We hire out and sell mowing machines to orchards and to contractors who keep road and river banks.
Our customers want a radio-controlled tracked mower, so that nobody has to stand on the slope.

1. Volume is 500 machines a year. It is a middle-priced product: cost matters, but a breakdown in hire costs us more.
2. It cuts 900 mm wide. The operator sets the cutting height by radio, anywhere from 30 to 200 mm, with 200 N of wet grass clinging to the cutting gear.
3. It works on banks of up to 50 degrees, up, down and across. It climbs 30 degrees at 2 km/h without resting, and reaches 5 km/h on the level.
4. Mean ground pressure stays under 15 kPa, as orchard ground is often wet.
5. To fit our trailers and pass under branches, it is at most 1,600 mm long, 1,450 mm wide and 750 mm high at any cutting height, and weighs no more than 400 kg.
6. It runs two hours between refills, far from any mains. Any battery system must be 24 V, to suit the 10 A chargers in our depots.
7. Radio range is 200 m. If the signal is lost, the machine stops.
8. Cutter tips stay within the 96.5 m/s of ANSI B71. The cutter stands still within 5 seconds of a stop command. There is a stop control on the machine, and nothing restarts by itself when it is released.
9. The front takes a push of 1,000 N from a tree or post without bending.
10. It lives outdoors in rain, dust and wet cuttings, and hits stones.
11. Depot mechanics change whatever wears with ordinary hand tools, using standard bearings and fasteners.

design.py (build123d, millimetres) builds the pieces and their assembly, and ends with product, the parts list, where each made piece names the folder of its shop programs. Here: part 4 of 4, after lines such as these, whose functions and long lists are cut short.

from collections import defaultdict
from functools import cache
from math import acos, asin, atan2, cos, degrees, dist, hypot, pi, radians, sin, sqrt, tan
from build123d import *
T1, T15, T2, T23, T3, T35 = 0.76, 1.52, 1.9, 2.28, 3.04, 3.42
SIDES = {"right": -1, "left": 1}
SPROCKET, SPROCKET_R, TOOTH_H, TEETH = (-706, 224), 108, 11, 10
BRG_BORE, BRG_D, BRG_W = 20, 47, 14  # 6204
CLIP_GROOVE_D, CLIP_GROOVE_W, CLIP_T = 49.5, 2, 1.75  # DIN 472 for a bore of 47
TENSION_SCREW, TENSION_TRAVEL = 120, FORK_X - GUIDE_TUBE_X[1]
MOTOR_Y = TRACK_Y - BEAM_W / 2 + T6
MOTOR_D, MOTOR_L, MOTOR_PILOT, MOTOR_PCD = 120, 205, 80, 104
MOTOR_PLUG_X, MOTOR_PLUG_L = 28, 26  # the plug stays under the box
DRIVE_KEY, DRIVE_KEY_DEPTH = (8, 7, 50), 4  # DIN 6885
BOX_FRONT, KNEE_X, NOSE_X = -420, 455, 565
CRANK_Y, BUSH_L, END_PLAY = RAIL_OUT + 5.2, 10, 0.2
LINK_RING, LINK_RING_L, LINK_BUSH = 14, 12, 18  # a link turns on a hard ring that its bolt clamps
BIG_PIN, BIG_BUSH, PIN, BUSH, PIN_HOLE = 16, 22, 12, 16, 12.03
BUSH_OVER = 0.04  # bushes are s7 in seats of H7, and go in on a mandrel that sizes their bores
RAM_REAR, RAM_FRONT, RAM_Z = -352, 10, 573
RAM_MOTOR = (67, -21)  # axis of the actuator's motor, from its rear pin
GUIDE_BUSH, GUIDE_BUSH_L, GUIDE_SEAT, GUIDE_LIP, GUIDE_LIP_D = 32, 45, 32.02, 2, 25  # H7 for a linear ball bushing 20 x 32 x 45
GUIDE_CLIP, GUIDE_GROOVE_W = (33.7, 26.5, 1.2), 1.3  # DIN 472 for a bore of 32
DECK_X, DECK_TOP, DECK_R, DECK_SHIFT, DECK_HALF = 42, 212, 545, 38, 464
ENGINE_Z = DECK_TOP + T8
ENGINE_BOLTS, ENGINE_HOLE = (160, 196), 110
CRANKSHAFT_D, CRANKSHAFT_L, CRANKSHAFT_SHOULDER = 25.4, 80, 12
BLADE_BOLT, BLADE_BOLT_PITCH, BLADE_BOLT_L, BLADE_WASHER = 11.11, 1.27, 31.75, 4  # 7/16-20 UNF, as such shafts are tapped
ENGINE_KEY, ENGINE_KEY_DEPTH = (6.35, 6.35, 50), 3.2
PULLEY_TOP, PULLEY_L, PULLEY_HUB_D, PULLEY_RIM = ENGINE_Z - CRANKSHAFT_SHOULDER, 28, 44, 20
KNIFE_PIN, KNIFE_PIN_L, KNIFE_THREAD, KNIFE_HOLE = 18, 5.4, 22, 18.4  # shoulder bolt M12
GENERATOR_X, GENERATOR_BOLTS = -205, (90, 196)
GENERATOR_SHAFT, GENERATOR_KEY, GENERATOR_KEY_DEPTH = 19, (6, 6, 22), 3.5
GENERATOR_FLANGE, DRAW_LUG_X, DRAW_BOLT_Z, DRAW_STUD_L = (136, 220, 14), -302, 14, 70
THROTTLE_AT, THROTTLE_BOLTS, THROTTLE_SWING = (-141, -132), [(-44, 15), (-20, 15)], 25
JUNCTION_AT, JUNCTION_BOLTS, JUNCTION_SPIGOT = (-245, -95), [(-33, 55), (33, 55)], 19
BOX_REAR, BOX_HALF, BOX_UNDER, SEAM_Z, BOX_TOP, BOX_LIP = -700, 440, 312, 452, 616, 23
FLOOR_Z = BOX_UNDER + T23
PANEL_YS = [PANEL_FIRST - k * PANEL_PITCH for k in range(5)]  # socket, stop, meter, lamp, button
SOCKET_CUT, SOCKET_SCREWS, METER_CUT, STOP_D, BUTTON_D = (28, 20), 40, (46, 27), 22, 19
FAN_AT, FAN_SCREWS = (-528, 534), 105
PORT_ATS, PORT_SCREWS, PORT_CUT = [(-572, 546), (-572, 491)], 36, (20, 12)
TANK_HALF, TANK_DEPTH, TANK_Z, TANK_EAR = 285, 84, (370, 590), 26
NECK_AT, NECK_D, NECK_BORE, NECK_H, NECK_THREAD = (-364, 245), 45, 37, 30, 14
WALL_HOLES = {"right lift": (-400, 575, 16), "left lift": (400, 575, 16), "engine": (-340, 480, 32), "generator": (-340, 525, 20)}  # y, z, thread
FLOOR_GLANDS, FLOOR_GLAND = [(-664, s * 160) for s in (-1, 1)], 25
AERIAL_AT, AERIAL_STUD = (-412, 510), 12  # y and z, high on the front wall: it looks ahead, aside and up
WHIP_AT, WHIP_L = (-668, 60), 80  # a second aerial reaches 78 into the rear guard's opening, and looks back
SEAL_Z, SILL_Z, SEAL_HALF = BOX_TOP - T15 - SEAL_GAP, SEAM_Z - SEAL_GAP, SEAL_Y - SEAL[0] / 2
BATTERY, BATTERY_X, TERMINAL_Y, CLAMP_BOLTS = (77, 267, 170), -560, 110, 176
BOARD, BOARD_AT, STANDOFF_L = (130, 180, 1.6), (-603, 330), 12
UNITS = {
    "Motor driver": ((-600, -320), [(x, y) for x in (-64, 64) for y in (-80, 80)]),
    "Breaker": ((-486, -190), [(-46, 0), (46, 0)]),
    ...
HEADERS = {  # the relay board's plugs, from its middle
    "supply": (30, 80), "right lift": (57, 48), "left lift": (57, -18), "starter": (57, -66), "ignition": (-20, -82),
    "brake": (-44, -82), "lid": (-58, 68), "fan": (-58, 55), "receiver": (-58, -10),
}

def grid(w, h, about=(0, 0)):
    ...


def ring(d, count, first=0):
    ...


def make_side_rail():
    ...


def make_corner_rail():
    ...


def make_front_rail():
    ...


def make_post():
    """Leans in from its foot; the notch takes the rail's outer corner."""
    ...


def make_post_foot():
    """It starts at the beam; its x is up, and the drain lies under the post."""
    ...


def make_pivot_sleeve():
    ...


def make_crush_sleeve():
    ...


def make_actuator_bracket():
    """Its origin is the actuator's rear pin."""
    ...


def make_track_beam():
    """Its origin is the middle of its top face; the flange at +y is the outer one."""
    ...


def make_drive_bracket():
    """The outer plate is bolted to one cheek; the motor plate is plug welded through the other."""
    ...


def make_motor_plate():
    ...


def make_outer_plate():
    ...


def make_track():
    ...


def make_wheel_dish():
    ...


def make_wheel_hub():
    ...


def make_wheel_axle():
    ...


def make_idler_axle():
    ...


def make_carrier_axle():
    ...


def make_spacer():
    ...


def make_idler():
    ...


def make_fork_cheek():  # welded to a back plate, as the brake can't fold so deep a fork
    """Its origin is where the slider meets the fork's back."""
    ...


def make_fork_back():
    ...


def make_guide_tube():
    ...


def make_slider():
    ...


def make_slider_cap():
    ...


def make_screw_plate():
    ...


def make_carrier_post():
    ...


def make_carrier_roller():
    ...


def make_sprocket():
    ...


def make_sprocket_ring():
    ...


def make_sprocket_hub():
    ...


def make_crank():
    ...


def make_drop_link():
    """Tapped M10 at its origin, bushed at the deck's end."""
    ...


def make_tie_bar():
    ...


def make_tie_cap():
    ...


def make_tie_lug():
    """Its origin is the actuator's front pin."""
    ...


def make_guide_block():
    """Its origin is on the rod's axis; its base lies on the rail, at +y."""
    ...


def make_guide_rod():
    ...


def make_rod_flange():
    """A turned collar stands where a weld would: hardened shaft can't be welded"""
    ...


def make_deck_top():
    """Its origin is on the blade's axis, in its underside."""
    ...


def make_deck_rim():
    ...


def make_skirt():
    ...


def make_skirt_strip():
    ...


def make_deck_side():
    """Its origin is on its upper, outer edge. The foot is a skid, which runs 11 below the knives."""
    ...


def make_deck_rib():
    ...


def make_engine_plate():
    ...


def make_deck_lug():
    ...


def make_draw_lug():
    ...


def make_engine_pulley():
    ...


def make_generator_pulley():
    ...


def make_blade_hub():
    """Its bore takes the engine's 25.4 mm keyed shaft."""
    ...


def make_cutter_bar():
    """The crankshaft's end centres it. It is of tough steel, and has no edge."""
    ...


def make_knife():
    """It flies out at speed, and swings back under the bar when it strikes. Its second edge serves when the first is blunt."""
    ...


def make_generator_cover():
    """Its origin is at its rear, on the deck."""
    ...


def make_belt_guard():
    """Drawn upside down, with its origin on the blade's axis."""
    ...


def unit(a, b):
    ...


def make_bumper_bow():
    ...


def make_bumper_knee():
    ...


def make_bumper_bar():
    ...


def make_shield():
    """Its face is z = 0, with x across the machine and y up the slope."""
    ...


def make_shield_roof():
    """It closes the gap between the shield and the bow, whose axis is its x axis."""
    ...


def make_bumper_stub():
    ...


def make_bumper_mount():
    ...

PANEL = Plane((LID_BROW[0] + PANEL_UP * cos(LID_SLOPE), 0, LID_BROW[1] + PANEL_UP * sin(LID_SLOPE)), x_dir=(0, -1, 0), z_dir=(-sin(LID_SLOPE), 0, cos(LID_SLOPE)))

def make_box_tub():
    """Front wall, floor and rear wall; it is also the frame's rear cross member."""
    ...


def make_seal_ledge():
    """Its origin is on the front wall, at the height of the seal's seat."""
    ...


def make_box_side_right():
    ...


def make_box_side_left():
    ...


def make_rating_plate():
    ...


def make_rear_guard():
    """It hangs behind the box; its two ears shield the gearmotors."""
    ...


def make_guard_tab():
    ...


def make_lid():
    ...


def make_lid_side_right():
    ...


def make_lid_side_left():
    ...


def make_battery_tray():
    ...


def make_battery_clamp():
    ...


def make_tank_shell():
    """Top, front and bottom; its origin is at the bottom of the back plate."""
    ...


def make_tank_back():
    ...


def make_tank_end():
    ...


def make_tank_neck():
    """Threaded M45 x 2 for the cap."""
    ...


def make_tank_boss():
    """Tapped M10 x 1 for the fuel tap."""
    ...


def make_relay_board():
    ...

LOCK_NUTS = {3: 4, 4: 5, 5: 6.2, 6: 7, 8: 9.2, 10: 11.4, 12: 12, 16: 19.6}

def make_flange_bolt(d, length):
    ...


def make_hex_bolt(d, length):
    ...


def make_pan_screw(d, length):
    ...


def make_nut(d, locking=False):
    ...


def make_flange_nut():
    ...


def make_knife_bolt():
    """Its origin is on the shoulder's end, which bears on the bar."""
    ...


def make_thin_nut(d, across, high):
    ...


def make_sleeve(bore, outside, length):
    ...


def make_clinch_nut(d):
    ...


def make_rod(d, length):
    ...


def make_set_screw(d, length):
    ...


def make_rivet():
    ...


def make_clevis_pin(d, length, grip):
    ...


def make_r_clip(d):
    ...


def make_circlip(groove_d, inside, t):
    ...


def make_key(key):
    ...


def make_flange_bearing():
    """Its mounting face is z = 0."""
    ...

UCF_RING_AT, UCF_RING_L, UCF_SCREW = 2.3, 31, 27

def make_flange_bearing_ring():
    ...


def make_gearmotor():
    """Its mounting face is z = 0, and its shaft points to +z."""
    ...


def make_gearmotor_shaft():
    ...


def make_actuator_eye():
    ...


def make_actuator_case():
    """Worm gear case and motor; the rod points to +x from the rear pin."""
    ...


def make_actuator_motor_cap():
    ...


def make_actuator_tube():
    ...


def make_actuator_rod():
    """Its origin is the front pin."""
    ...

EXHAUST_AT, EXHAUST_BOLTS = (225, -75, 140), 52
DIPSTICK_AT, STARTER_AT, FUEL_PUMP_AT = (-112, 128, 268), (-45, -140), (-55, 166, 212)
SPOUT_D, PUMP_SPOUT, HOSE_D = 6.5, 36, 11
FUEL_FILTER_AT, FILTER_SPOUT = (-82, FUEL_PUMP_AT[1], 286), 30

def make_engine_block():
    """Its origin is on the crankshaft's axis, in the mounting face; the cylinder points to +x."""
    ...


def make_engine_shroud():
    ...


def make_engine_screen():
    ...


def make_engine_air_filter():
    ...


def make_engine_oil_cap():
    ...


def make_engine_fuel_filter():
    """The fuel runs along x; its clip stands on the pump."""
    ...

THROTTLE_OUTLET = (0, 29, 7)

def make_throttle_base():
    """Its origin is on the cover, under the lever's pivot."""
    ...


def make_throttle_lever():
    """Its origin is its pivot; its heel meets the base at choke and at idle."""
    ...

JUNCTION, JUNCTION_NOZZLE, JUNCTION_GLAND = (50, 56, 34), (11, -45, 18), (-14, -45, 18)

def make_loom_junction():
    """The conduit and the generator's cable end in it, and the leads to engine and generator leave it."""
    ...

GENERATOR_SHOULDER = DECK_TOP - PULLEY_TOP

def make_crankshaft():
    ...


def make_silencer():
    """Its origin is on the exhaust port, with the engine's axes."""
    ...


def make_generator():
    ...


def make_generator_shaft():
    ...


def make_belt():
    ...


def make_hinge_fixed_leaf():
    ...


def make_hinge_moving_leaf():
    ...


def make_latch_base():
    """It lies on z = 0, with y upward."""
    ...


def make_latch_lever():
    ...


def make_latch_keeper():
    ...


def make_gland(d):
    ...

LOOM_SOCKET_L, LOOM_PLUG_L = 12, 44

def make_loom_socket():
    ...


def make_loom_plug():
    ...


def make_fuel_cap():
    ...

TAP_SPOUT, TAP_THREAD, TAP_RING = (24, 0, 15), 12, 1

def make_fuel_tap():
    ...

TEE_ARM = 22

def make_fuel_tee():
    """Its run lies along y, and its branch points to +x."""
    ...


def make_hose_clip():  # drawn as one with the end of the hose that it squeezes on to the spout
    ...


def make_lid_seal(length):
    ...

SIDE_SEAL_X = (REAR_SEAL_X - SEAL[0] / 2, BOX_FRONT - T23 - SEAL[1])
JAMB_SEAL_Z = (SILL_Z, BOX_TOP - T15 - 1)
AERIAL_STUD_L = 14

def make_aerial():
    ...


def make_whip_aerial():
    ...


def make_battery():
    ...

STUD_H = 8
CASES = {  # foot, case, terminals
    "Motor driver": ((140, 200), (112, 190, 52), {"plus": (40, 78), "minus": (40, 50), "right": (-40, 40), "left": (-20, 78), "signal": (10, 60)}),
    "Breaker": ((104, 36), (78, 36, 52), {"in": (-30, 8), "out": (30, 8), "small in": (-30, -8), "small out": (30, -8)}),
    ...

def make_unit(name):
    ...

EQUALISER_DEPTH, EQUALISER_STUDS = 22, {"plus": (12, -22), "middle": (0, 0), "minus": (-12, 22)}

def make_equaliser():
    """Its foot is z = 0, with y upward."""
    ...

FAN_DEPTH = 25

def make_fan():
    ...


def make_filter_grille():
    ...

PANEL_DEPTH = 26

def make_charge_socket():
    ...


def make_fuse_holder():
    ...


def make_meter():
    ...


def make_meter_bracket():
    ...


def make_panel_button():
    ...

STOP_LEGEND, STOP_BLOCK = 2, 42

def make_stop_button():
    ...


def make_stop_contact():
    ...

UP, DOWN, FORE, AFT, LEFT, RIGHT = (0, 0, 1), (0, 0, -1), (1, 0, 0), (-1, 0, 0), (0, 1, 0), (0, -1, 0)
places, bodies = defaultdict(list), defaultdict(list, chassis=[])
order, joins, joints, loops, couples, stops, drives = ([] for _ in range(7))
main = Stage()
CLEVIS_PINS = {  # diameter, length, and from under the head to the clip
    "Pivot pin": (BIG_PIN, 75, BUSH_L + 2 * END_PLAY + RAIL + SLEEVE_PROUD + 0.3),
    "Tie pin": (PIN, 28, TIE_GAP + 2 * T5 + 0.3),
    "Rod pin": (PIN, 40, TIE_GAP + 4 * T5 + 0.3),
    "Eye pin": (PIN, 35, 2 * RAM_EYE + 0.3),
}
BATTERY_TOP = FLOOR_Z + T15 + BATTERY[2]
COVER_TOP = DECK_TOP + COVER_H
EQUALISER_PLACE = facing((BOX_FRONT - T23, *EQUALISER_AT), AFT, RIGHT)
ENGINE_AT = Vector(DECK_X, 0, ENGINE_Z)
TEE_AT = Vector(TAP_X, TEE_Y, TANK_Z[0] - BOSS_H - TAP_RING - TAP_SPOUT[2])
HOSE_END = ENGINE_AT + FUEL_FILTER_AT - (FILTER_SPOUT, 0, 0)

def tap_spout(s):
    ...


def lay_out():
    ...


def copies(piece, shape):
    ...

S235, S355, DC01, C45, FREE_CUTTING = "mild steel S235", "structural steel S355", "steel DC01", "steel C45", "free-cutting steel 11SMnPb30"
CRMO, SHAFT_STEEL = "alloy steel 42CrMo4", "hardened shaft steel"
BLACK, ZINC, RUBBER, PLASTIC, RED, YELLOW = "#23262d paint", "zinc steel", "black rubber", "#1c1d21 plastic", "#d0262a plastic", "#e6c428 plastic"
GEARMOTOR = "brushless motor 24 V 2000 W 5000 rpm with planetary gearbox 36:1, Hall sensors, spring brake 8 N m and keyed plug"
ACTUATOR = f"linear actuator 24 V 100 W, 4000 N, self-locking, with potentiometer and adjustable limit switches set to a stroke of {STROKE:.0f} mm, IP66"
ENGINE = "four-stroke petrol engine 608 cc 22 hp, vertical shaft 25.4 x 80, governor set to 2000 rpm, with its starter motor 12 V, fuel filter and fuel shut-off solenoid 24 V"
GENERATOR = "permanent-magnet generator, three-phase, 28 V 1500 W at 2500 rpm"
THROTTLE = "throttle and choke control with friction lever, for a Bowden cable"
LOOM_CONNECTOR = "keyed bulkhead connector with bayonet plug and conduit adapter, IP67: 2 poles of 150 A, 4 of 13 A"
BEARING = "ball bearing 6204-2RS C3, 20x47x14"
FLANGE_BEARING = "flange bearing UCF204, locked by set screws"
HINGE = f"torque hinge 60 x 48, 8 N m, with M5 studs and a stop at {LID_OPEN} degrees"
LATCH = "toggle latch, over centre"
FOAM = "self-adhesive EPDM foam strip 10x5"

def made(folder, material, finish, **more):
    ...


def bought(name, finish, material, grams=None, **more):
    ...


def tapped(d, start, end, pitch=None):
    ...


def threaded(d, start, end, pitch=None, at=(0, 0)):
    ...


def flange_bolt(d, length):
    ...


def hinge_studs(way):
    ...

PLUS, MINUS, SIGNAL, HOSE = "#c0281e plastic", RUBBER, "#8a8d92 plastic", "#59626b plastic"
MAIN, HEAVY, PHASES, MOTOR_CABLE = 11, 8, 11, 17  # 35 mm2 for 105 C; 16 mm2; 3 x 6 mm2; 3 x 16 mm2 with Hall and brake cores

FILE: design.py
LIFT_CABLE, TWIN, WIRE, BOWDEN = 7, 5.5, 3.5, 5  # 2 x 1.5 mm2 with the potentiometer's cores; 2 x 1.5 or 4 x 0.75 mm2; 2.5 mm2, or a signal lead
CONDUIT = 21  # corrugated, with the starter's two leads and the ignition's cable inside; the generator's cable is tied along it
PLUG_H = {"supply": 15, "right lift": 12, "left lift": 12, "starter": 12, "ignition": 10, "brake": 6, "lid": 7, "fan": 7, "receiver": 7}
TRUNK_X = BOX_FRONT - 16  # the loom runs along the box's front wall


def on(body, *corners):
    return [(*corner, body) for corner in corners]


def cable(d, finish, corners):
    """It runs straight between its corners (x, y, z[, body]), and takes each at 3.3 diameters."""
    points = [Vector(c[:3]) for c in corners]
    ways = [unit(a, b) for a, b in zip(points, points[1:])]
    through = [(corners[0], points[0], ways[0])]
    for corner, point, a, b in zip(corners[1:], points[1:], ways, ways[1:]):
        half, radius = radians(a.get_angle(b)) / 2, 3.3 * d
        crown = [(corner, point + (b - a).normalized() * radius * (1 / cos(half) - 1), (a + b).normalized())] if half > 0.5 else []
        through += [(corner, point - a * radius * tan(half), a), *crown, (corner, point + b * radius * tan(half), b)]
    through.append((corners[-1], points[-1], ways[-1]))
    spaced = [entry for entry, after in zip(through, through[1:]) if (after[1] - entry[1]).dot(entry[2]) > 1] + through[-1:]
    return {"d": d, "finish": finish, "through": [[c[3] if len(c) > 3 else "chassis", [round(v, 2) for v in p], [round(v, 4) for v in way]] for c, p, way in spaced]}


def hanging(d, finish, *stations):
    """A free loop from the frame to the deck, long enough for the whole lift: its start, its crown and its end, each with its way."""
    return {"d": d, "finish": finish, "through": [[body, [round(v, 2) for v in at], [round(v, 4) for v in Vector(way).normalized()]]
                                                  for body, (at, way) in zip(("chassis", "chassis", "deck"), stations)]}


def stud(name, terminal, dx=0):
    (x, y), (_, case, studs) = UNITS[name][0], CASES[name]
    return (x + studs[terminal][0] + dx, y + studs[terminal][1], FLOOR_Z + case[2] + STUD_H)


def post(battery, side, dx=0, dy=0):
    return (BATTERY_X + {"rear": -1, "front": 1}[battery] * (BATTERY[0] + 0.2) / 2 + dx, SIDES[side] * TERMINAL_Y + dy, BATTERY_TOP + 8)


def header(name, dy=0):
    return (BOARD_AT[0] + HEADERS[name][0], BOARD_AT[1] + HEADERS[name][1] + dy, BOX_UNDER + STANDOFF_L + BOARD[2] + PLUG_H[name])


def rise(start, height, *onward):
    """Up from a terminal to this height over the box's floor, and on at that level."""
    return [start] + [(*p[:2], FLOOR_Z + height) for p in (start, *onward)]


def arch(a, b, height, *between):
    return rise(a, height, *between, b) + [b]


def behind_panel(device, dy, depth=PANEL_DEPTH):
    y = PANEL_YS[("socket", "stop", "meter", "lamp", "button").index(device)]
    return on("lid", *[tuple(PANEL.from_local_coords((-y - dy, 0, -d))) for d in (depth, depth + 24)])


def behind_fuse(k, dx):
    x, z = PORT_ATS[k]
    return on("lid", *[(x + dx, BOX_HALF + T2 - PANEL_DEPTH - d, z) for d in (0, 26 + 2 * dx)])


def to_lid(start, y, lane, *onward):
    """Up the front wall and along the hinge to y, where it is tied to the lid: opening only twists it."""
    way, x, z = 1 if y > start[1] else -1, BOX_FRONT - 30 - 7 * (lane % 2), BOX_TOP - 14 - 7 * (lane // 2)
    slack = [(x, y - way * 140, z), (x, y - way * 100, z), (x - 10, y - way * 55, z - 18)]
    low = rise(start, 100 + 6 * lane, *onward) if onward else [start]
    return low + [(*low[-1][:2], z - 40)] + slack + on("lid", (x - 6, y - way * 10, z), (x - 56, y + way * 16, z))


def wall_point(name, ahead, dy=0, dz=0):
    y, z, _ = WALL_HOLES[name]
    return (BOX_FRONT + ahead, y + dy, z + dz)


def from_equaliser(terminal, end):
    start = tuple((EQUALISER_PLACE * Pos(*EQUALISER_STUDS[terminal], EQUALISER_DEPTH + STUD_H)).position)
    return [start, (start[0] - 24, *start[1:]), (*end[:2], start[2] - 10), end]


def wiring():
    breaker, contactor, bus, driver = [lambda t, dx=0, name=name: stud(name, t, dx) for name in ("Breaker", "Contactor", "Bus block", "Motor driver")]
    leftward = lambda lane: [(TRUNK_X - 10 * lane, s * 140) for s in (-1, 1)]
    runs = [
        (MAIN, PLUS, arch(post("rear", "left", dy=-4), post("front", "left"), 218)),
        (MAIN, PLUS, arch(post("front", "right", 4, 2), breaker("in"), 218)),
        (WIRE, PLUS, arch(post("front", "right", -5), breaker("small in"), 195, (-528, -170))),
        (MAIN, PLUS, arch(breaker("out", 4), contactor("in"), 120)),
        (MAIN, PLUS, arch(contactor("out", 2), driver("plus", -2), 120)),
        (MAIN, MINUS, arch(post("rear", "right", 5, -4), driver("minus"), 218, (-580, -195))),
        (WIRE, PLUS, arch(breaker("small out"), bus("plus 1"), 80, (-430, -235), (-430, -315))),
        (WIRE, MINUS, arch(post("rear", "right", -4, -6), bus("minus 1"), 195, (-600, -320))),
        (WIRE, MINUS, arch(contactor("coil minus"), bus("minus 2"), 96, (-510, -320))),
        (HEAVY, PLUS, arch(breaker("out", -4), stud("Regulator", "plus"), 126, *leftward(0))),
        (HEAVY, MINUS, arch(post("rear", "right", -5, 3), stud("Regulator", "minus"), 212, (-625, -50), (-625, 190))),
        (HEAVY, PLUS, arch(post("rear", "left", dy=4), stud("Starter fuse", "in"), 224)),
        (HEAVY, PLUS, arch(stud("Starter fuse", "out"), stud("Starter solenoid", "in"), 98)),
        (WIRE, PLUS, arch(bus("plus 4"), contactor("small in"), 96, (-475, -362))),
        (WIRE, PLUS, arch(contactor("hold out"), contactor("coil plus", 2), 96)),
        (HEAVY, PLUS, arch(stud("Regulator", "resistor"), stud("Brake resistor", "in"), 84, (-432, 280), (-432, 150))),
        (HEAVY, MINUS, arch(stud("Regulator", "return"), stud("Brake resistor", "out"), 98, (-446, 285), (-446, 150))),
        (WIRE, SIGNAL, arch(stud("Regulator", "run"), header("brake"), 66)),
        (WIRE, PLUS, from_equaliser("plus", stud("Regulator", "plus", 4))),
        (WIRE, PLUS, from_equaliser("middle", stud("Starter fuse", "out", -4))),
        (WIRE, MINUS, from_equaliser("minus", stud("Regulator", "minus", -4))),
        (WIRE, RUBBER, rise(stud("Receiver", "aerial"), AERIAL_AT[1] - FLOOR_Z, (-505, 310), (TRUNK_X + 5, 230), (TRUNK_X + 5, -230), (-485, -300), (-485, AERIAL_AT[0]))
         + [(BOX_FRONT - AERIAL_STUD_L, *AERIAL_AT)]),
        (WIRE, RUBBER, arch(stud("Receiver", "whip"), (*WHIP_AT, BOX_UNDER + AERIAL_STUD_L), 66, (-480, 430), (-688, 430), (-688, 110))),
        (WIRE, MINUS, arch(bus("minus 3"), header("supply", -2.5), 150, (-505, -345), (TRUNK_X, -300), (TRUNK_X, 225), (-530, 340))),
        (TWIN, SIGNAL, arch(stud("Starter solenoid", "coil"), header("starter"), 92)),
        (WIRE, SIGNAL, arch(stud("Receiver", "relays"), header("receiver"), 52, (-520, 360), (-600, 360))),
        (WIRE, SIGNAL, arch(driver("signal"), stud("Receiver", "drive"), 140, (-540, -215), (-465, -210), (-436, -200), (-436, 300))),
        (WIRE, PLUS, to_lid(contactor("coil plus", -2), -130, 0) + on("lid", (-545, -150, 585), (-560, -300, 560)) + behind_panel("button", -4)[::-1]),
        (WIRE, PLUS, behind_panel("button", 4) + on("lid", (-575, -280, 556), (-565, -160, 562), (-575, -50, 524)) + behind_panel("stop", -8, STOP_BLOCK + T15)[::-1]),
        (WIRE, PLUS, to_lid(bus("plus 2"), -40, 1) + behind_panel("stop", 8, STOP_BLOCK + T15)[::-1]),
        (WIRE, PLUS, to_lid(contactor("hold in"), -60, 8) + behind_panel("stop", -12, STOP_BLOCK + T15)[::-1]),
        (WIRE, PLUS, to_lid(contactor("small out"), -80, 2) + on("lid", (-535, -20, 608), (-535, 300, 608)) + behind_fuse(0, 5)[::-1]),
        (WIRE, PLUS, to_lid(header("supply", 2.5), 170, 3) + on("lid", (-560, 170, 580), (-577, 300, 560)) + behind_fuse(0, -5)[::-1]),
        (WIRE, PLUS, to_lid(bus("plus 3"), -160, 4) + on("lid", (-525, 300, 572)) + behind_fuse(1, 5)[::-1]),
        (WIRE, PLUS, behind_panel("socket", 6) + on("lid", (-590, 300, 540)) + behind_fuse(1, -5)[::-1]),
        (WIRE, MINUS, to_lid(bus("minus 4"), -120, 5) + on("lid", (-550, 80, 570)) + behind_panel("socket", -6)[::-1]),
        (TWIN, SIGNAL, to_lid(header("lid"), 60, 6, (-610, 394), (-500, 394)) + on("lid", (-545, -40, 560)) + behind_panel("meter", 14)[::-1]),
        (TWIN, SIGNAL, behind_panel("meter", -14) + behind_panel("lamp", 0)[::-1]),
        (TWIN, SIGNAL, to_lid(header("fan"), 110, 7, (-600, 310), (-485, 310)) + on("lid", (-550, 40, 555), (-545, -200, 585), (-528, -380, 585), (FAN_AT[0], -380, FAN_AT[1]), (FAN_AT[0], FAN_DEPTH - BOX_HALF, FAN_AT[1]))),
    ]
    for (side, s), (x, y) in zip(SIDES.items(), FLOOR_GLANDS):
        plug_x, z = SPROCKET[0] + MOTOR_PLUG_X, SPROCKET[1]
        under = [(x, y, z), (plug_x, s * 225, z), (plug_x, s * (MOTOR_Y - MOTOR_L - MOTOR_PLUG_L), z)]
        runs.append((MOTOR_CABLE, RUBBER, rise(driver(side), 135 + s * 15, *[(x, -150)] * (s > 0), (x, y)) + under))
        name = f"{side} lift"
        behind, ahead = wall_point(name, -50), wall_point(name, 45)
        inside = rise(header(name), 172, (TRUNK_X - 4, 215), (TRUNK_X - 4, -290), (-520, -385)) if s < 0 else [header(name)]
        on_ram = lambda *points: on(f"{side} actuator", *[(RAM_REAR + a, s * (CRANK_Y - b), RAM_Z - s * c) for a, b, c in points])
        runs.append((LIFT_CABLE, RUBBER, inside + [(*inside[-1][:2], behind[2]), behind, ahead, (ahead[0], s * 325, ahead[2])] + on_ram((42, 76, 14), (42, 22, 14))))
        runs.append((TWIN, RUBBER, on_ram((120, 15, -36), (120, 105, -36), (RAM_MOTOR[0] + 27, 112, -28))))
        runs.append((HOSE_D, HOSE, [tuple(tap_spout(s)), tuple(TEE_AT + (0, s * TEE_ARM, 0))]))

    junction = Vector(*JUNCTION_AT, COVER_TOP)
    down_to = lambda y, end: [tuple(junction + (JUNCTION[0] / 2, y, 21)), (-108, junction.Y + y, COVER_TOP + 21), (-108, junction.Y + y, end[2]), end]
    loom = {  # by its place in the connector: size, the way inside the box, the way on the deck
        (-5, -5): (HEAVY, rise(stud("Starter solenoid", "out"), 112, *leftward(1)[::-1]) + [(-450, -150, 465), (-535, -300, 475)], down_to(3, (-35.7, -125, ENGINE_Z + 110))),
        (-5, 5): (HEAVY, rise(post("rear", "right", 4, 5), 232) + [(-590, -200, 545), (-545, -310, 505)], down_to(13, (-63.3, -57.6, ENGINE_Z + 40))),
        (5, 5): (TWIN, rise(header("ignition"), 191, (TRUNK_X - 4, 200), (TRUNK_X - 4, -200), (-505, -270)), down_to(22, (-75, -63.1, ENGINE_Z + 170))),
    }
    for (dy, dz), (d, inside, outside) in loom.items():
        runs.append((d, RUBBER, inside + [wall_point("engine", ahead, dy, dz) for ahead in (-50, -LOOM_SOCKET_L)]))
        runs.append((d, RUBBER, on("deck", *outside)))
    conduit = hanging(CONDUIT, RUBBER, (wall_point("engine", LOOM_PLUG_L), FORE), ((-230, -310, 470), (1, 1.3, -0.3)), (junction + JUNCTION_NOZZLE, LEFT))
    phases = cable(PHASES, RUBBER, rise(stud("Regulator", "in"), 162, *leftward(0)[::-1]) + [(-510, -265, 525)] + [wall_point("generator", ahead) for ahead in (-50, 25)])
    phases["through"] += hanging(PHASES, RUBBER, ((-305, -341, 498), FORE), ((-240, -302, 482), (1, 1.3, -0.45)), (junction + JUNCTION_GLAND, LEFT))["through"]
    runs.append((PHASES, RUBBER, on("deck", tuple(junction - (0, 0, 6)), (*JUNCTION_AT, 351), (GENERATOR_X - 22.5, -53.5, 351))))

    branch, outlet, pump = TEE_AT + (TEE_ARM, 0, 0), HOSE_END + (2 * FILTER_SPOUT, 0, 0), ENGINE_AT + FUEL_PUMP_AT + (PUMP_SPOUT, 0, 0)
    hose = hanging(HOSE_D, HOSE, (branch, FORE), ((-200, 280, 360), (2, 0, 1)), (HOSE_END, FORE))
    runs.append((HOSE_D, RUBBER, on("deck", tuple(outlet), (pump.X + 38, outlet.Y, outlet.Z), (pump.X + 38, pump.Y, pump.Z), tuple(pump))))
    lever = Vector(*THROTTLE_AT, COVER_TOP) + THROTTLE_OUTLET
    runs.append((BOWDEN, RUBBER, on("deck", tuple(lever), (lever.X, 150, lever.Z), (-90, 192, 385), (DECK_X + 85, 192, 385))))
    return [cable(*run) for run in runs] + [conduit, phases, hose]


if __name__ == "__main__":
    lay_out()
    assembly = Compound(children=[
        *copies("Side rail", make_side_rail()),  # Side rail
        *copies("Corner rail", make_corner_rail()),  # Corner rail
        *copies("Front rail", make_front_rail()),  # Front rail
        *copies("Post", make_post()),  # Post
        *copies("Post foot", make_post_foot()),  # Post foot
        *copies("Crush sleeve", make_crush_sleeve()),  # Crush sleeve
        *copies("Actuator bracket", make_actuator_bracket()),  # Actuator bracket
        *copies("Drive bracket", make_drive_bracket()),  # Drive bracket
        *copies("Motor plate", make_motor_plate()),  # Motor plate
        *copies("Outer plate", make_outer_plate()),  # Outer plate
        *copies("Fork cheek", make_fork_cheek()),  # Fork cheek
        *copies("Fork back", make_fork_back()),  # Fork back
        *copies("Guide tube", make_guide_tube()),  # Guide tube
        *copies("Slider", make_slider()),  # Slider
        *copies("Slider cap", make_slider_cap()),  # Slider cap
        *copies("Carrier post", make_carrier_post()),  # Carrier post
        *copies("Sprocket ring", make_sprocket_ring()),  # Sprocket ring
        *copies("Crank", make_crank()),  # Crank
        *copies("Tie bar", make_tie_bar()),  # Tie bar
        *copies("Tie cap", make_tie_cap()),  # Tie cap
        *copies("Tie lug", make_tie_lug()),  # Tie lug
        *copies("Deck top", make_deck_top()),  # Deck top
        *copies("Deck side", make_deck_side()),  # Deck side
        *copies("Deck rib", make_deck_rib()),  # Deck rib
        *copies("Skirt strip", make_skirt_strip()),  # Skirt strip
        *copies("Engine plate", make_engine_plate()),  # Engine plate
        *copies("Draw lug", make_draw_lug()),  # Draw lug
        *copies("Bumper bow", make_bumper_bow()),  # Bumper bow
        *copies("Bumper knee", make_bumper_knee()),  # Bumper knee
        *copies("Bumper bar", make_bumper_bar()),  # Bumper bar
        *copies("Bumper stub", make_bumper_stub()),  # Bumper stub
        *copies("Bumper mount", make_bumper_mount()),  # Bumper mount
        *copies("Track beam", make_track_beam()),  # Track beam
        *copies("Rod flange", make_rod_flange()),  # Rod flange
        *copies("Pivot sleeve", make_pivot_sleeve()),  # Pivot sleeve
        *copies("Wheel hub", make_wheel_hub()),  # Wheel hub
        *copies("Carrier axle", make_carrier_axle()),  # Carrier axle
        *copies("Carrier roller", make_carrier_roller()),  # Carrier roller
        *copies("Sprocket", make_sprocket()),  # Sprocket
        *copies("Sprocket hub", make_sprocket_hub()),  # Sprocket hub
        *copies("Screw plate", make_screw_plate()),  # Screw plate
        *copies("Wheel dish", make_wheel_dish()),  # Wheel dish
        *copies("Idler", make_idler()),  # Idler
        *copies("Wheel axle", make_wheel_axle()),  # Wheel axle
        *copies("Idler axle", make_idler_axle()),  # Idler axle
        *copies("Spacer", make_spacer()),  # Spacer
        *copies("Drop link", make_drop_link()),  # Drop link
        *copies("Deck lug", make_deck_lug()),  # Deck lug
        *copies("Deck rim", make_deck_rim()),  # Deck rim
        *copies("Guard tab", make_guard_tab()),  # Guard tab
        *copies("Guide block", make_guide_block()),  # Guide block
        *copies("Guide rod", make_guide_rod()),  # Guide rod
        *copies("Skirt", make_skirt()),  # Skirt
        *copies("Cutter bar", make_cutter_bar()),  # Cutter bar
        *copies("Knife", make_knife()),  # Knife
        *copies("Engine pulley", make_engine_pulley()),  # Engine pulley
        *copies("Generator pulley", make_generator_pulley()),  # Generator pulley
        *copies("Blade hub", make_blade_hub()),  # Blade hub
        *copies("Generator cover", make_generator_cover()),  # Generator cover
        *copies("Belt guard", make_belt_guard()),  # Belt guard
        *copies("Shield", make_shield()),  # Shield
        *copies("Shield roof", make_shield_roof()),  # Shield roof
        *copies("Box tub", make_box_tub()),  # Box tub
        *copies("Seal ledge", make_seal_ledge()),  # Seal ledge
        *copies("Box side right", make_box_side_right()),  # Box side right
        *copies("Box side left", make_box_side_left()),  # Box side left
        *copies("Rear guard", make_rear_guard()),  # Rear guard
        *copies("Lid", make_lid()),  # Lid
        *copies("Lid side right", make_lid_side_right()),  # Lid side right
        *copies("Lid side left", make_lid_side_left()),  # Lid side left
        *copies("Battery tray", make_battery_tray()),  # Battery tray
        *copies("Battery clamp", make_battery_clamp()),  # Battery clamp
        *copies("Tank shell", make_tank_shell()),  # Tank shell
        *copies("Tank back", make_tank_back()),  # Tank back
        *copies("Tank end", make_tank_end()),  # Tank end
        *copies("Tank neck", make_tank_neck()),  # Tank neck
        *copies("Tank boss", make_tank_boss()),  # Tank boss
        *copies("Rating plate", make_rating_plate()),  # Rating plate
        *copies("Relay board", make_relay_board()),  # Relay board
        *copies("Track", make_track()),  # Track
        *copies("Bearing inner ring", make_sleeve(BRG_BORE, 28.6, BRG_W)),  # Bearing inner ring
        *copies("Bearing outer ring", make_sleeve(28.7, BRG_D, BRG_W)),  # Bearing outer ring
        *copies("Flange bearing", make_flange_bearing()),  # Flange bearing
        *copies("Flange bearing ring", make_flange_bearing_ring()),  # Flange bearing ring
        *copies("Gearmotor", make_gearmotor()),  # Gearmotor
        *copies("Gearmotor shaft", make_gearmotor_shaft()),  # Gearmotor shaft
        *copies("Actuator case", make_actuator_case()),  # Actuator case
        *copies("Actuator rod", make_actuator_rod()),  # Actuator rod
        *copies("Actuator eye", make_actuator_eye()),  # Actuator eye
        *copies("Actuator tube", make_actuator_tube()),  # Actuator tube
        *copies("Actuator motor cap", make_actuator_motor_cap()),  # Actuator motor cap
        *copies("Engine block", make_engine_block()),  # Engine block
        *copies("Crankshaft", make_crankshaft()),  # Crankshaft
        *copies("Engine shroud", make_engine_shroud()),  # Engine shroud
        *copies("Engine screen", make_engine_screen()),  # Engine screen
        *copies("Engine air filter", make_engine_air_filter()),  # Engine air filter
        *copies("Engine oil cap", make_engine_oil_cap()),  # Engine oil cap
        *copies("Engine fuel filter", make_engine_fuel_filter()),  # Engine fuel filter
        *copies("Throttle base", make_throttle_base()),  # Throttle base
        *copies("Throttle lever", make_throttle_lever()),  # Throttle lever
        *copies("Silencer", make_silencer()),  # Silencer
        *copies("Generator", make_generator()),  # Generator
        *copies("Generator shaft", make_generator_shaft()),  # Generator shaft
        *copies("Belt", make_belt()),  # Belt
        *copies("Drive key", make_key(DRIVE_KEY)),  # Drive key

        *copies("Engine key", make_key(ENGINE_KEY)),  # Engine key
        *copies("Generator key", make_key(GENERATOR_KEY)),  # Generator key
        *copies("Bush 12", make_sleeve(PIN + 0.06, BUSH + BUSH_OVER, BUSH_L)),  # Bush 12
        *copies("Bush 14", make_sleeve(LINK_RING + 0.06, LINK_BUSH + BUSH_OVER, BUSH_L)),  # Bush 14
        *copies("Link ring", make_sleeve(10.02, LINK_RING, LINK_RING_L)),  # Link ring
        *copies("Bush 16", make_sleeve(BIG_PIN + 0.03, BIG_BUSH + BUSH_OVER, BUSH_L)),  # Bush 16
        *copies("Guide bush", make_sleeve(20, GUIDE_BUSH, GUIDE_BUSH_L)),  # Guide bush
        *copies("Pivot pin", make_clevis_pin(*CLEVIS_PINS["Pivot pin"])),  # Pivot pin
        *copies("Tie pin", make_clevis_pin(*CLEVIS_PINS["Tie pin"])),  # Tie pin
        *copies("Rod pin", make_clevis_pin(*CLEVIS_PINS["Rod pin"])),  # Rod pin
        *copies("Eye pin", make_clevis_pin(*CLEVIS_PINS["Eye pin"])),  # Eye pin
        *copies("R-clip 12", make_r_clip(12)),  # R-clip 12
        *copies("R-clip 16", make_r_clip(16)),  # R-clip 16
        *copies("Circlip", make_circlip(CLIP_GROOVE_D, 41.5, CLIP_T)),  # Circlip
        *copies("Guide circlip", make_circlip(*GUIDE_CLIP)),  # Guide circlip
        *copies("Flange bolt M6x10", make_flange_bolt(6, 10)),  # Flange bolt M6x10
        *copies("Flange bolt M6x12", make_flange_bolt(6, 12)),  # Flange bolt M6x12
        *copies("Flange bolt M6x16", make_flange_bolt(6, 16)),  # Flange bolt M6x16
        *copies("Flange bolt M6x25", make_flange_bolt(6, 25)),  # Flange bolt M6x25
        *copies("Flange bolt M8x16", make_flange_bolt(8, 16)),  # Flange bolt M8x16
        *copies("Flange bolt M8x20", make_flange_bolt(8, 20)),  # Flange bolt M8x20
        *copies("Flange bolt M8x25", make_flange_bolt(8, 25)),  # Flange bolt M8x25
        *copies("Draw stud", make_rod(8, DRAW_STUD_L)),  # Draw stud
        *copies("Flange bolt M8x70", make_flange_bolt(8, 70)),  # Flange bolt M8x70
        *copies("Flange bolt M10x20", make_flange_bolt(10, 20)),  # Flange bolt M10x20
        *copies("Flange bolt M10x30", make_flange_bolt(10, 30)),  # Flange bolt M10x30
        *copies("Flange bolt M10x35", make_flange_bolt(10, 35)),  # Flange bolt M10x35
        *copies("Tension screw", make_hex_bolt(16, TENSION_SCREW)),  # Tension screw
        *copies("Blade bolt", make_hex_bolt(BLADE_BOLT, BLADE_BOLT_L)),  # Blade bolt
        *copies("Knife bolt", make_knife_bolt()),  # Knife bolt
        *copies("Knife nut", make_nut(12, True)),  # Knife nut
        *copies("Clamp rod", make_rod(6, 195)),  # Clamp rod
        *copies("Screw M3x8", make_pan_screw(3, 8)),  # Screw M3x8
        *copies("Screw M3x10", make_pan_screw(3, 10)),  # Screw M3x10
        *copies("Screw M4x10", make_pan_screw(4, 10)),  # Screw M4x10
        *copies("Screw M4x12", make_pan_screw(4, 12)),  # Screw M4x12
        *copies("Screw M4x35", make_pan_screw(4, 35)),  # Screw M4x35
        *copies("Set screw M6", make_set_screw(6, 6)),  # Set screw M6
        *copies("Set screw M8", make_set_screw(8, 12)),  # Set screw M8
        *copies("Tension nut", make_nut(16)),  # Tension nut
        *copies("Nut M16", make_nut(16)),  # Nut M16
        *copies("Lock nut M3", make_nut(3, True)),  # Lock nut M3
        *copies("Lock nut M4", make_nut(4, True)),  # Lock nut M4
        *copies("Lock nut M5", make_nut(5, True)),  # Lock nut M5
        *copies("Lock nut M6", make_nut(6, True)),  # Lock nut M6
        *copies("Lock nut M8", make_nut(8, True)),  # Lock nut M8
        *copies("Lock nut M10", make_nut(10, True)),  # Lock nut M10
        *copies("Rod nut", make_flange_nut()),  # Rod nut
        *copies("Clinch nut M4", make_clinch_nut(4)),  # Clinch nut M4
        *copies("Clinch nut M6", make_clinch_nut(6)),  # Clinch nut M6
        *copies("Standoff", make_sleeve(3, 4.2, STANDOFF_L)),  # Standoff
        *copies("Rivet", make_rivet()),  # Rivet
        *copies("Axle washer", make_sleeve(10.5, 28, 4)),  # Axle washer
        *copies("Blade washer", make_sleeve(11.9, 44, BLADE_WASHER)),  # Blade washer
        *copies("Pulley washer", make_sleeve(6.6, 30, 2)),  # Pulley washer
        *copies("Hinge fixed leaf", make_hinge_fixed_leaf()),  # Hinge fixed leaf
        *copies("Hinge moving leaf", make_hinge_moving_leaf()),  # Hinge moving leaf
        *copies("Latch base", make_latch_base()),  # Latch base
        *copies("Latch lever", make_latch_lever()),  # Latch lever
        *copies("Latch keeper", make_latch_keeper()),  # Latch keeper
        *copies("Gland M16", make_gland(16)),  # Gland M16
        *copies("Gland nut M16", make_thin_nut(16, 22, 5)),  # Gland nut M16
        *copies("Gland M20", make_gland(20)),  # Gland M20
        *copies("Gland nut M20", make_thin_nut(20, 26, 5)),  # Gland nut M20
        *copies("Gland M25", make_gland(FLOOR_GLAND)),  # Gland M25
        *copies("Gland nut M25", make_thin_nut(FLOOR_GLAND, 30, 5)),  # Gland nut M25
        *copies("Loom socket", make_loom_socket()),  # Loom socket
        *copies("Loom plug", make_loom_plug()),  # Loom plug
        *copies("Gland nut M32", make_thin_nut(32, 38, 5)),  # Gland nut M32
        *copies("Loom junction", make_loom_junction()),  # Loom junction
        *copies("Fuel cap", make_fuel_cap()),  # Fuel cap
        *copies("Fuel tap", make_fuel_tap()),  # Fuel tap
        *copies("Fuel tee", make_fuel_tee()),  # Fuel tee
        *copies("Sealing ring", make_sleeve(10.2, 14, TAP_RING)),  # Sealing ring
        *copies("Hose clip", make_hose_clip()),  # Hose clip
        *copies("Lid seal", make_lid_seal(2 * SEAL_HALF)),  # Lid seal
        *copies("Side seal", make_lid_seal(SIDE_SEAL_X[1] - SIDE_SEAL_X[0])),  # Side seal
        *copies("Jamb seal", make_lid_seal(JAMB_SEAL_Z[1] - JAMB_SEAL_Z[0])),  # Jamb seal
        *copies("Aerial", make_aerial()),  # Aerial
        *copies("Whip aerial", make_whip_aerial()),  # Whip aerial
        *copies("Aerial nut", make_thin_nut(AERIAL_STUD, 17, 5)),  # Aerial nut
        *copies("Battery", make_battery()),  # Battery
        *copies("Motor driver", make_unit("Motor driver")),  # Motor driver
        *copies("Breaker", make_unit("Breaker")),  # Breaker
        *copies("Contactor", make_unit("Contactor")),  # Contactor
        *copies("Bus block", make_unit("Bus block")),  # Bus block
        *copies("Starter solenoid", make_unit("Starter solenoid")),  # Starter solenoid
        *copies("Starter fuse", make_unit("Starter fuse")),  # Starter fuse
        *copies("Regulator", make_unit("Regulator")),  # Regulator
        *copies("Receiver", make_unit("Receiver")),  # Receiver
        *copies("Brake resistor", make_unit("Brake resistor")),  # Brake resistor
        *copies("Equaliser", make_equaliser()),  # Equaliser
        *copies("Fan", make_fan()),  # Fan
        *copies("Filter grille", make_filter_grille()),  # Filter grille
        *copies("Fuse holder", make_fuse_holder()),  # Fuse holder
        *copies("Charge socket", make_charge_socket()),  # Charge socket
        *copies("Meter", make_meter()),  # Meter
        *copies("Meter bracket", make_meter_bracket()),  # Meter bracket
        *copies("Lamp", make_panel_button()),  # Lamp
        *copies("Power button", make_panel_button()),  # Power button
        *copies("Button nut", make_thin_nut(BUTTON_D, 22, 3)),  # Button nut
        *copies("Stop button", make_stop_button()),  # Stop button
        *copies("Stop legend", make_sleeve(STOP_D + 0.3, 68, STOP_LEGEND)),  # Stop legend
        *copies("Stop contact", make_stop_contact()),  # Stop contact
    ])

    product = {
        "name": "Remote-controlled tracked mower, 900 mm cut",
        "yearly": 500,
        "pieces": {
            "Side rail": made("side_rail", S235, BLACK),
            "Corner rail": made("corner_rail", S235, BLACK),
            "Front rail": made("front_rail", S235, BLACK),
            "Post": made("post", S235, BLACK),
            "Post foot": made("post_foot", S235, BLACK),
            "Crush sleeve": made("crush_sleeve", S235, BLACK),
            "Actuator bracket": made("actuator_bracket", S235, BLACK),
            "Drive bracket": made("drive_bracket", S235, BLACK),
            "Motor plate": made("motor_plate", S235, BLACK),
            "Outer plate": made("outer_plate", S235, BLACK),
            "Fork cheek": made("fork_cheek", S235, BLACK),
            "Fork back": made("fork_back", S235, BLACK),
            "Guide tube": made("guide_tube", S235, BLACK),
            "Slider": made("slider", S235, BLACK),
            "Slider cap": made("slider_cap", S235, BLACK),
            "Carrier post": made("carrier_post", S235, BLACK),
            "Sprocket ring": made("sprocket_ring", S235, BLACK),
            "Crank": made("crank", S235, BLACK),
            "Tie bar": made("tie_bar", S235, BLACK),
            "Tie cap": made("tie_cap", S235, BLACK),
            "Tie lug": made("tie_lug", S235, BLACK),
            "Deck top": made("deck_top", S235, BLACK),
            "Deck side": made("deck_side", S235, BLACK),
            "Deck rib": made("deck_rib", S235, BLACK),
            "Skirt strip": made("skirt_strip", S235, BLACK),
            "Engine plate": made("engine_plate", S235, BLACK),
            "Draw lug": made("draw_lug", S235, BLACK),
            "Bumper bow": made("bumper_bow", S235, BLACK),
            "Bumper knee": made("bumper_knee", S235, BLACK),
            "Bumper bar": made("bumper_bar", S235, BLACK),
            "Bumper stub": made("bumper_stub", S235, BLACK),
            "Bumper mount": made("bumper_mount", S235, BLACK),
            "Track beam": made("track_beam", S355, BLACK),
            "Rod flange": made("rod_flange", S355, BLACK),
            "Pivot sleeve": made("pivot_sleeve", S355, BLACK),
            "Wheel hub": made("wheel_hub", S355, BLACK),
            "Carrier axle": made("carrier_axle", S355, BLACK),
            "Carrier roller": made("carrier_roller", S355, BLACK),
            "Sprocket": made("sprocket", "wear steel 450 HB", BLACK),
            "Sprocket hub": made("sprocket_hub", S355, BLACK),
            "Screw plate": made("screw_plate", S235, BLACK),
            "Wheel dish": made("wheel_dish", DC01, BLACK),
            "Idler": made("idler", "cast iron", BLACK),
            "Wheel axle": made("wheel_axle", FREE_CUTTING, ZINC),
            "Idler axle": made("idler_axle", FREE_CUTTING, ZINC),
            "Spacer": made("spacer", FREE_CUTTING, ZINC),
            "Drop link": made("drop_link", S235, BLACK),
            "Deck lug": made("deck_lug", S235, BLACK),
            "Deck rim": made("deck_rim", S235, BLACK),
            "Guard tab": made("guard_tab", S235, BLACK),
            "Guide block": made("guide_block", "aluminium 6061-T6", BLACK),
            "Guide rod": made("guide_rod", SHAFT_STEEL, "chrome"),
            "Skirt": made("skirt", "rubber NR", RUBBER),
            "Cutter bar": made("cutter_bar", S355, BLACK),
            "Knife": made("knife", CRMO, "blackened steel"),
            "Engine pulley": made("engine_pulley", C45, ZINC),
            "Generator pulley": made("generator_pulley", C45, ZINC),
            "Blade hub": made("blade_hub", C45, ZINC),
            "Generator cover": made("generator_cover", DC01, BLACK),
            "Belt guard": made("belt_guard", DC01, BLACK),
            "Shield": made("shield", DC01, BLACK),
            "Shield roof": made("shield_roof", DC01, BLACK),
            "Box tub": made("box_tub", DC01, BLACK),
            "Seal ledge": made("seal_ledge", DC01, BLACK),
            "Box side right": made("box_side_right", DC01, BLACK),
            "Box side left": made("box_side_left", DC01, BLACK),
            "Rear guard": made("rear_guard", DC01, BLACK),
            "Lid": made("lid", DC01, BLACK),
            "Lid side right": made("lid_side_right", DC01, BLACK),
            "Lid side left": made("lid_side_left", DC01, BLACK),
            "Battery tray": made("battery_tray", DC01, BLACK),
            "Battery clamp": made("battery_clamp", DC01, BLACK),
            "Tank shell": made("tank_shell", DC01, BLACK),
            "Tank back": made("tank_back", DC01, BLACK),
            "Tank end": made("tank_end", DC01, BLACK),
            "Tank neck": made("tank_neck", S235, BLACK),
            "Tank boss": made("tank_boss", S235, BLACK),
            "Rating plate": made("rating_plate", "aluminium 5052-H32", "#55555a paint"),
            "Relay board": made("relay_board", "FR4", "green"),
            "Track": bought("rubber track 180 x 72 x 45, steel cores and cords", RUBBER, "rubber NR", 30700),
            "Bearing inner ring": bought(BEARING, "steel", "steel"),
            "Bearing outer ring": bought(BEARING, "blackened steel", "steel"),
            "Flange bearing": bought(FLANGE_BEARING, "#3f5a3a paint", "cast iron", 500),
            "Flange bearing ring": bought(FLANGE_BEARING, "steel", "steel", 100, threads=[tapped(6, (15, 0, UCF_SCREW), (BRG_BORE / 2, 0, UCF_SCREW))]),
            "Gearmotor": bought(GEARMOTOR, BLACK, "aluminium", 10700, threads=[tapped(8, (x, y, 0), (x, y, -18)) for x, y in ring(MOTOR_PCD, 4, 45)]),
            "Gearmotor shaft": bought(GEARMOTOR, "steel", "steel", 800),
            "Actuator case": bought(ACTUATOR, PLASTIC, "aluminium", 1500),
            "Actuator rod": bought(ACTUATOR, "stainless steel", "stainless steel", 400),
            "Actuator eye": bought(ACTUATOR, "aluminium", "aluminium", 80),
            "Actuator tube": bought(ACTUATOR, "aluminium", "aluminium", 250),
            "Actuator motor cap": bought(ACTUATOR, "aluminium", "aluminium", 70),
            "Engine block": bought(ENGINE, "aluminium", "aluminium", 31800, threads=[tapped(10, (x, y, 0), (x, y, 24)) for x, y in grid(*ENGINE_BOLTS)]
                                   + [tapped(8, (EXHAUST_AT[0] + x, *EXHAUST_AT[1:]), (EXHAUST_AT[0] + x, EXHAUST_AT[1] + 18, EXHAUST_AT[2])) for x, _ in ring(EXHAUST_BOLTS, 2)]),
            "Crankshaft": bought(ENGINE, "steel", "steel", threads=[tapped(BLADE_BOLT, (0, 0, -CRANKSHAFT_L), (0, 0, 33 - CRANKSHAFT_L), BLADE_BOLT_PITCH)]),
            "Engine shroud": bought(ENGINE, PLASTIC, "PP", 1500),
            "Engine screen": bought(ENGINE, PLASTIC, "PP", 200),
            "Engine air filter": bought(ENGINE, PLASTIC, "PP", 770),
            "Engine oil cap": bought(ENGINE, YELLOW, "PA6", 30),
            "Engine fuel filter": bought(ENGINE, "white plastic", "PA6", 20),
            "Throttle base": bought(THROTTLE, BLACK, "steel", 90),
            "Throttle lever": bought(THROTTLE, PLASTIC, "PA6", 15),
            "Silencer": bought("exhaust silencer with wire guard, for a 608 cc engine", "blackened steel", "steel", 1800),
            "Generator": bought(GENERATOR, "aluminium", "aluminium", 6700, threads=[tapped(8, (x, y, 0), (x, y, GENERATOR_FLANGE[2])) for x, y in grid(*GENERATOR_BOLTS)]
                                + [tapped(8, (-GENERATOR_FLANGE[0] / 2, 0, DRAW_BOLT_Z), (22 - GENERATOR_FLANGE[0] / 2, 0, DRAW_BOLT_Z))]),
            "Generator shaft": bought(GENERATOR, "steel", "steel", threads=[tapped(6, (0, 0, 1 - GENERATOR_SHOULDER - PULLEY_L), (0, 0, 19 - GENERATOR_SHOULDER - PULLEY_L))]),
            "Belt": bought("cogged V-belt AX30", RUBBER, "rubber CR", 90),
            "Drive key": bought("parallel key DIN 6885 A 8x7x50", "steel", "steel"),
            "Engine key": bought("parallel key 6.35x6.35x50", "steel", "steel"),
            "Generator key": bought("parallel key DIN 6885 A 6x6x22", "steel", "steel"),
            "Bush 12": bought("sintered bronze bush 12x16x10", "bronze", "sintered bronze"),
            "Bush 14": bought("sintered bronze bush 14x18x10", "bronze", "sintered bronze"),
            "Link ring": bought("hardened inner ring IR 10x14x12", "steel", "steel"),
            "Bush 16": bought("sintered bronze bush 16x22x10", "bronze", "sintered bronze"),
            "Guide bush": bought("self-aligning linear ball bearing 20x32x45 with wipers, 4000 N", "steel", "steel", 70),
            "Pivot pin": bought("clevis pin ISO 2341 B 16x75", ZINC, "steel"),
            "Tie pin": bought("clevis pin ISO 2341 B 12x28", ZINC, "steel"),
            "Rod pin": bought("clevis pin ISO 2341 B 12x40", ZINC, "steel"),
            "Eye pin": bought("clevis pin ISO 2341 B 12x35", ZINC, "steel"),
            "R-clip 12": bought("R-clip for a pin of 12", ZINC, "spring steel", flexible=True),
            "R-clip 16": bought("R-clip for a pin of 16", ZINC, "spring steel", flexible=True),
            "Circlip": bought("circlip DIN 472 47x1.75", "blackened steel", "spring steel", flexible=True),
            "Guide circlip": bought("circlip DIN 472 32x1.2", "blackened steel", "spring steel", flexible=True),
            "Flange bolt M6x10": flange_bolt(6, 10),
            "Flange bolt M6x12": flange_bolt(6, 12),
            "Flange bolt M6x16": flange_bolt(6, 16),
            "Flange bolt M6x25": flange_bolt(6, 25),
            "Flange bolt M8x16": flange_bolt(8, 16),
            "Flange bolt M8x20": flange_bolt(8, 20),
            "Flange bolt M8x25": flange_bolt(8, 25),
            "Draw stud": {"bought": f"ROD M8x{DRAW_STUD_L}"},
            "Flange bolt M8x70": flange_bolt(8, 70),
            "Flange bolt M10x20": flange_bolt(10, 20),
            "Flange bolt M10x30": flange_bolt(10, 30),
            "Flange bolt M10x35": flange_bolt(10, 35),
            "Tension screw": {"bought": f"ISO4017 M16x{TENSION_SCREW}"},
            "Blade bolt": bought("hexagon bolt 7/16-20 UNF x 1 1/4, grade 8", ZINC, "steel", threads=[threaded(BLADE_BOLT, 0, -BLADE_BOLT_L, BLADE_BOLT_PITCH)]),
            "Knife bolt": bought("shoulder bolt for mower knives M12x22, shoulder 18 x 5.4, 10.9", "blackened steel", "steel", threads=[threaded(12, 0, -KNIFE_THREAD)]),
            "Knife nut": bought("all-metal lock nut ISO 7042 M12, class 10", ZINC, "steel", threads=[tapped(12, (0, 0, 0), (0, 0, LOCK_NUTS[12]))]),
            "Clamp rod": {"bought": "ROD M6x195"},
            "Screw M3x8": {"bought": "ISO7045 M3x8"},
            "Screw M3x10": {"bought": "ISO7045 M3x10"},
            "Screw M4x10": {"bought": "ISO7045 M4x10"},
            "Screw M4x12": {"bought": "ISO7045 M4x12"},
            "Screw M4x35": {"bought": "ISO7045 M4x35"},
            "Set screw M6": {"bought": "ISO4026 M6x6"},
            "Set screw M8": {"bought": "ISO4026 M8x12"},
            "Tension nut": {"bought": "ISO4032 M16"},
            "Nut M16": {"bought": "ISO4032 M16"},
            "Lock nut M3": {"bought": "ISO10511 M3"},
            "Lock nut M4": {"bought": "ISO10511 M4"},
            "Lock nut M5": {"bought": "ISO7040 M5"},
            "Lock nut M6": {"bought": "ISO7040 M6"},
            "Lock nut M8": {"bought": "ISO7040 M8"},
            "Lock nut M10": {"bought": "ISO7040 M10"},
            "Rod nut": bought("flange lock nut DIN 6926 M16", ZINC, "steel", threads=[tapped(16, (0, 0, 0), (0, 0, LOCK_NUTS[16]))]),
            "Clinch nut M4": {"bought": "CLINCH M4"},
            "Clinch nut M6": {"bought": "CLINCH M6"},
            "Standoff": {"bought": f"STANDOFF M3x{STANDOFF_L}"},
            "Rivet": {"bought": f"RIVET 3x{T1 + T2:g}"},
            "Axle washer": bought("washer DIN 6340 M10", ZINC, "steel"),
            "Blade washer": bought("hardened washer 7/16, 44 x 4", ZINC, "steel"),
            "Pulley washer": bought("mudguard washer 6.6x30x2", ZINC, "steel"),
            "Hinge fixed leaf": bought(HINGE, BLACK, "steel", 60, threads=hinge_studs(1)),
            "Hinge moving leaf": bought(HINGE, BLACK, "steel", 40, threads=hinge_studs(-1)),
            "Latch base": bought(LATCH, "stainless steel", "stainless steel", 30),
            "Latch lever": bought(LATCH, "stainless steel", "stainless steel", 50),
            "Latch keeper": bought("keeper plate for a toggle latch", "stainless steel", "stainless steel", 10),
            "Gland M16": bought("cable gland M16x1.5", PLASTIC, "PA6", threads=[threaded(16, 0, -9, 1.5)]),
            "Gland nut M16": bought("gland lock nut M16x1.5", PLASTIC, "PA6", threads=[tapped(16, (0, 0, 0), (0, 0, 5), 1.5)]),
            "Gland M20": bought("cable gland M20x1.5", PLASTIC, "PA6", threads=[threaded(20, 0, -9, 1.5)]),
            "Gland nut M20": bought("gland lock nut M20x1.5", PLASTIC, "PA6", threads=[tapped(20, (0, 0, 0), (0, 0, 5), 1.5)]),
            "Gland M25": bought("cable gland M25x1.5", PLASTIC, "PA6", threads=[threaded(FLOOR_GLAND, 0, -9, 1.5)]),
            "Gland nut M25": bought("gland lock nut M25x1.5", PLASTIC, "PA6", threads=[tapped(FLOOR_GLAND, (0, 0, 0), (0, 0, 5), 1.5)]),
            "Loom socket": bought(LOOM_CONNECTOR, PLASTIC, "PA6", 70, threads=[threaded(32, 0, -LOOM_SOCKET_L, 1.5)]),
            "Loom plug": bought(LOOM_CONNECTOR, PLASTIC, "PA6", 90),
            "Gland nut M32": bought("gland lock nut M32x1.5", PLASTIC, "PA6", threads=[tapped(32, (0, 0, 0), (0, 0, 5), 1.5)]),
            "Loom junction": bought("sealed junction box for conduit 21 and a cable of 11, with strain reliefs", PLASTIC, "PA6", 90),
            "Fuel cap": bought("fuel cap M45x2 with roll-over vent valve, which shuts when petrol reaches it", PLASTIC, "PA6", 60, threads=[tapped(NECK_D, (0, 0, 0), (0, 0, NECK_THREAD - 2), 2)]),
            "Fuel tap": bought("fuel tap M10x1 with a 70 micron strainer, which passes no air while it is wet", "brass", "brass", threads=[threaded(10, 0, -TAP_THREAD, 1)]),
            "Fuel tee": bought("hose tee 6 mm", "brass", "brass"),
            "Sealing ring": bought("sealing ring DIN 7603 A 10x14x1", "copper", "copper"),
            "Hose clip": bought("spring hose clip 11 mm", ZINC, "spring steel"),
            "Lid seal": bought(FOAM, RUBBER, "foam"),
            "Side seal": bought(FOAM, RUBBER, "foam"),
            "Jamb seal": bought(FOAM, RUBBER, "foam"),
            "Aerial": bought("puck aerial 2.4 GHz, IP67, with a stud M12x1", PLASTIC, "ABS", 45, threads=[threaded(AERIAL_STUD, 0, -AERIAL_STUD_L, 1)]),
            "Whip aerial": bought("rubber whip aerial 2.4 GHz, IP67, with a stud M12x1", PLASTIC, "ABS", 25, threads=[threaded(AERIAL_STUD, 0, -AERIAL_STUD_L, 1)]),
            "Aerial nut": bought("panel nut M12x1", "nickel", "brass", threads=[tapped(AERIAL_STUD, (0, 0, 0), (0, 0, 5), 1)]),
            "Battery": bought("sealed lead-acid AGM battery 12 V 32 Ah, for starting and alternator charging", "#1f5d5a plastic", "ABS", 9600),
            "Motor driver": bought("dual brushless motor driver 24 V 2 x 100 A, 150 A peak, with brake outputs", "aluminium", "aluminium", 1800),
            "Breaker": bought("DC circuit breaker 24 V, poles of 200 A and 25 A", "white plastic", "PA6", 260),
            "Contactor": bought("DC contactor 24 V, poles of 300 A and 25 A, and a holding contact", PLASTIC, "PA6", 420),
            "Bus block": bought("two-pole distribution block 160 A", "white plastic", "PA6", 200),
            "Starter solenoid": bought("starter solenoid 150 A, coil 24 V 1 A with diode", ZINC, "steel", 250),
            "Starter fuse": bought("fuse holder with bolt-down fuse 32 V 150 A", PLASTIC, "PA6", 110),
            "Regulator": bought("rectifier and charge regulator 28 V 60 A, with a brake output that is on while its run input is dead", "aluminium", "aluminium", 500),
            "Brake resistor": bought("aluminium-housed brake resistor 0.3 ohm 200 W", "aluminium", "aluminium", 250),
            "Equaliser": bought("battery equaliser for 2 x 12 V, 5 A, with fused leads", PLASTIC, "ABS", 150),
            "Receiver": bought("radio receiver 2.4 GHz 5 V, 8 channels, with fail-safe and two aerial inputs", PLASTIC, "ABS", 20),
            "Fan": bought("fan 120x25, 24 V 4 W", PLASTIC, "PBT", 140),
            "Filter grille": bought("fan filter grille 92", PLASTIC, "ABS", 30),
            "Fuse holder": bought("panel fuse holder with flap, and blade fuse 32 V 15 A", PLASTIC, "PA6", 15),
            "Charge socket": bought("three-pin charging socket 24 V 10 A", PLASTIC, "PA6", 15),
            "Meter": bought("battery meter 24 V 0.2 W", "#d8dce6 plastic", "ABS", 25, threads=[threaded(4, -PANEL_DEPTH, -PANEL_DEPTH - 11)]),
            "Meter bracket": bought("rear clamp for a panel instrument", ZINC, "steel"),
            "Lamp": bought("indicator lamp 19 mm, 24 V 0.4 W", RED, "PC", 15, threads=[threaded(BUTTON_D, 0, -16, 1)]),
            "Power button": bought("momentary push switch 19 mm, 24 V 5 A", "stainless steel", "stainless steel", 25, threads=[threaded(BUTTON_D, 0, -16, 1)]),
            "Button nut": bought("panel nut M19x1", "nickel", "brass", threads=[tapped(BUTTON_D, (0, 0, 0), (0, 0, 3), 1)]),
            "Stop button": bought("emergency stop mushroom head 22 mm", RED, "PC", 35, threads=[threaded(STOP_D, -2, -16, 1)]),
            "Stop legend": bought("emergency stop collar 22 mm", YELLOW, "ABS", 6),
            "Stop contact": bought("stop switch contact block, normally closed, 24 V 6 A", PLASTIC, "PA6", 30, threads=[tapped(STOP_D, (0, 0, 0), (0, 0, 15), 1)]),
        },
        "bodies": dict(bodies),
        "joins": joins,
        "joints": joints,
        "loops": loops,
        "couples": couples,
        "stops": stops,
        "drives": drives,
        # Rails. 24 V, 200 A (300 A for a minute): two batteries in series, charged at a constant 28 V by the generator's regulator (54 A) or from the
        #   socket (10 A); the equaliser keeps them level. A 30 degree bank at 2 km/h draws 55 A; only at full speed do the motors draw 190 A.
        #   Switched 24 V: the large poles of breaker and contactor feed the motor driver (2 x 100 A, 150 A peak in each motor);
        #   their small poles and a 15 A fuse feed the relay board.
        #   12 V, 120 A: the rear battery, through a 150 A fuse, for the starter. 5 V, 0.5 A: the relay board's converter, for its controller,
        #   the receiver and the actuators' potentiometers.
        # Track motors, their Hall sensors and brakes: motor driver, one cable each through the floor. Actuators and their potentiometers: a fuse and two
        #   30 A relays each (K1 to K4), one cable each through the front wall. Starter: K5 and the solenoid.
        # Engine: at rest K6 earths the ignition. Only while it is lifted is the fuel solenoid open and the generator free of its brake
        #   resistor; so a broken lead or a pulled plug stops the engine too. Its leads pass the loom's connector and conduit, and the generator's
        #   phases a gland of their own. Throttle and choke: hand lever.
        # Fan, meter and lamp: the board's outlets. Receiver: one lead each to driver, board and both aerials.
        # The stop button feeds the contactor's coil through the power button or the holding contact. It drops drives and board, sets the brakes and stops
        #   the engine; after it is released, nothing runs until the power button is pressed.
        "cables": wiring(),
        "order": order,
        "show": [
            {"move": {"right ram": 30, "blade": 360}, "seconds": 1},
            {"move": {"right ram": -60, "blade": 1440, "right sprocket": 180, "left sprocket": 180}, "seconds": 1.5},
            {"move": {"blade": 3240, "right sprocket": 720, "left sprocket": 720}, "seconds": 2, "steady": True},
            {"move": {"blade": 4140, "right sprocket": 1008, "left sprocket": 432}, "seconds": 1, "steady": True},
            {"move": {"right ram": 0, "blade": 4680}, "seconds": 1},
        ],
        "spec": {"size": [1560, 1300, 630], "grams": 360000, "volts": 24, "watts": 4200,
                 "work": [{"drive": "right ram", "by": "motor", "out": "deck", "travel": 200, "newtons": 200, "rated": 8000}],
                 "loads": [{"joint": "right sprocket", "newton_metres": 200}, {"joint": "left sprocket", "newton_metres": 200}, {"joint": "blade", "newton_metres": 43},
                           {"on": "Bumper bar-1", "newtons": 1000, "way": list(AFT)}],
                 "flows": [{"of": "petrol", "bar": 0.02, "in": [*NECK_AT, TANK_Z[1]], "out": list(tap_spout(s) + (0, 3 * s, 0)), "bore": 4} for s in SIDES.values()]},
    }
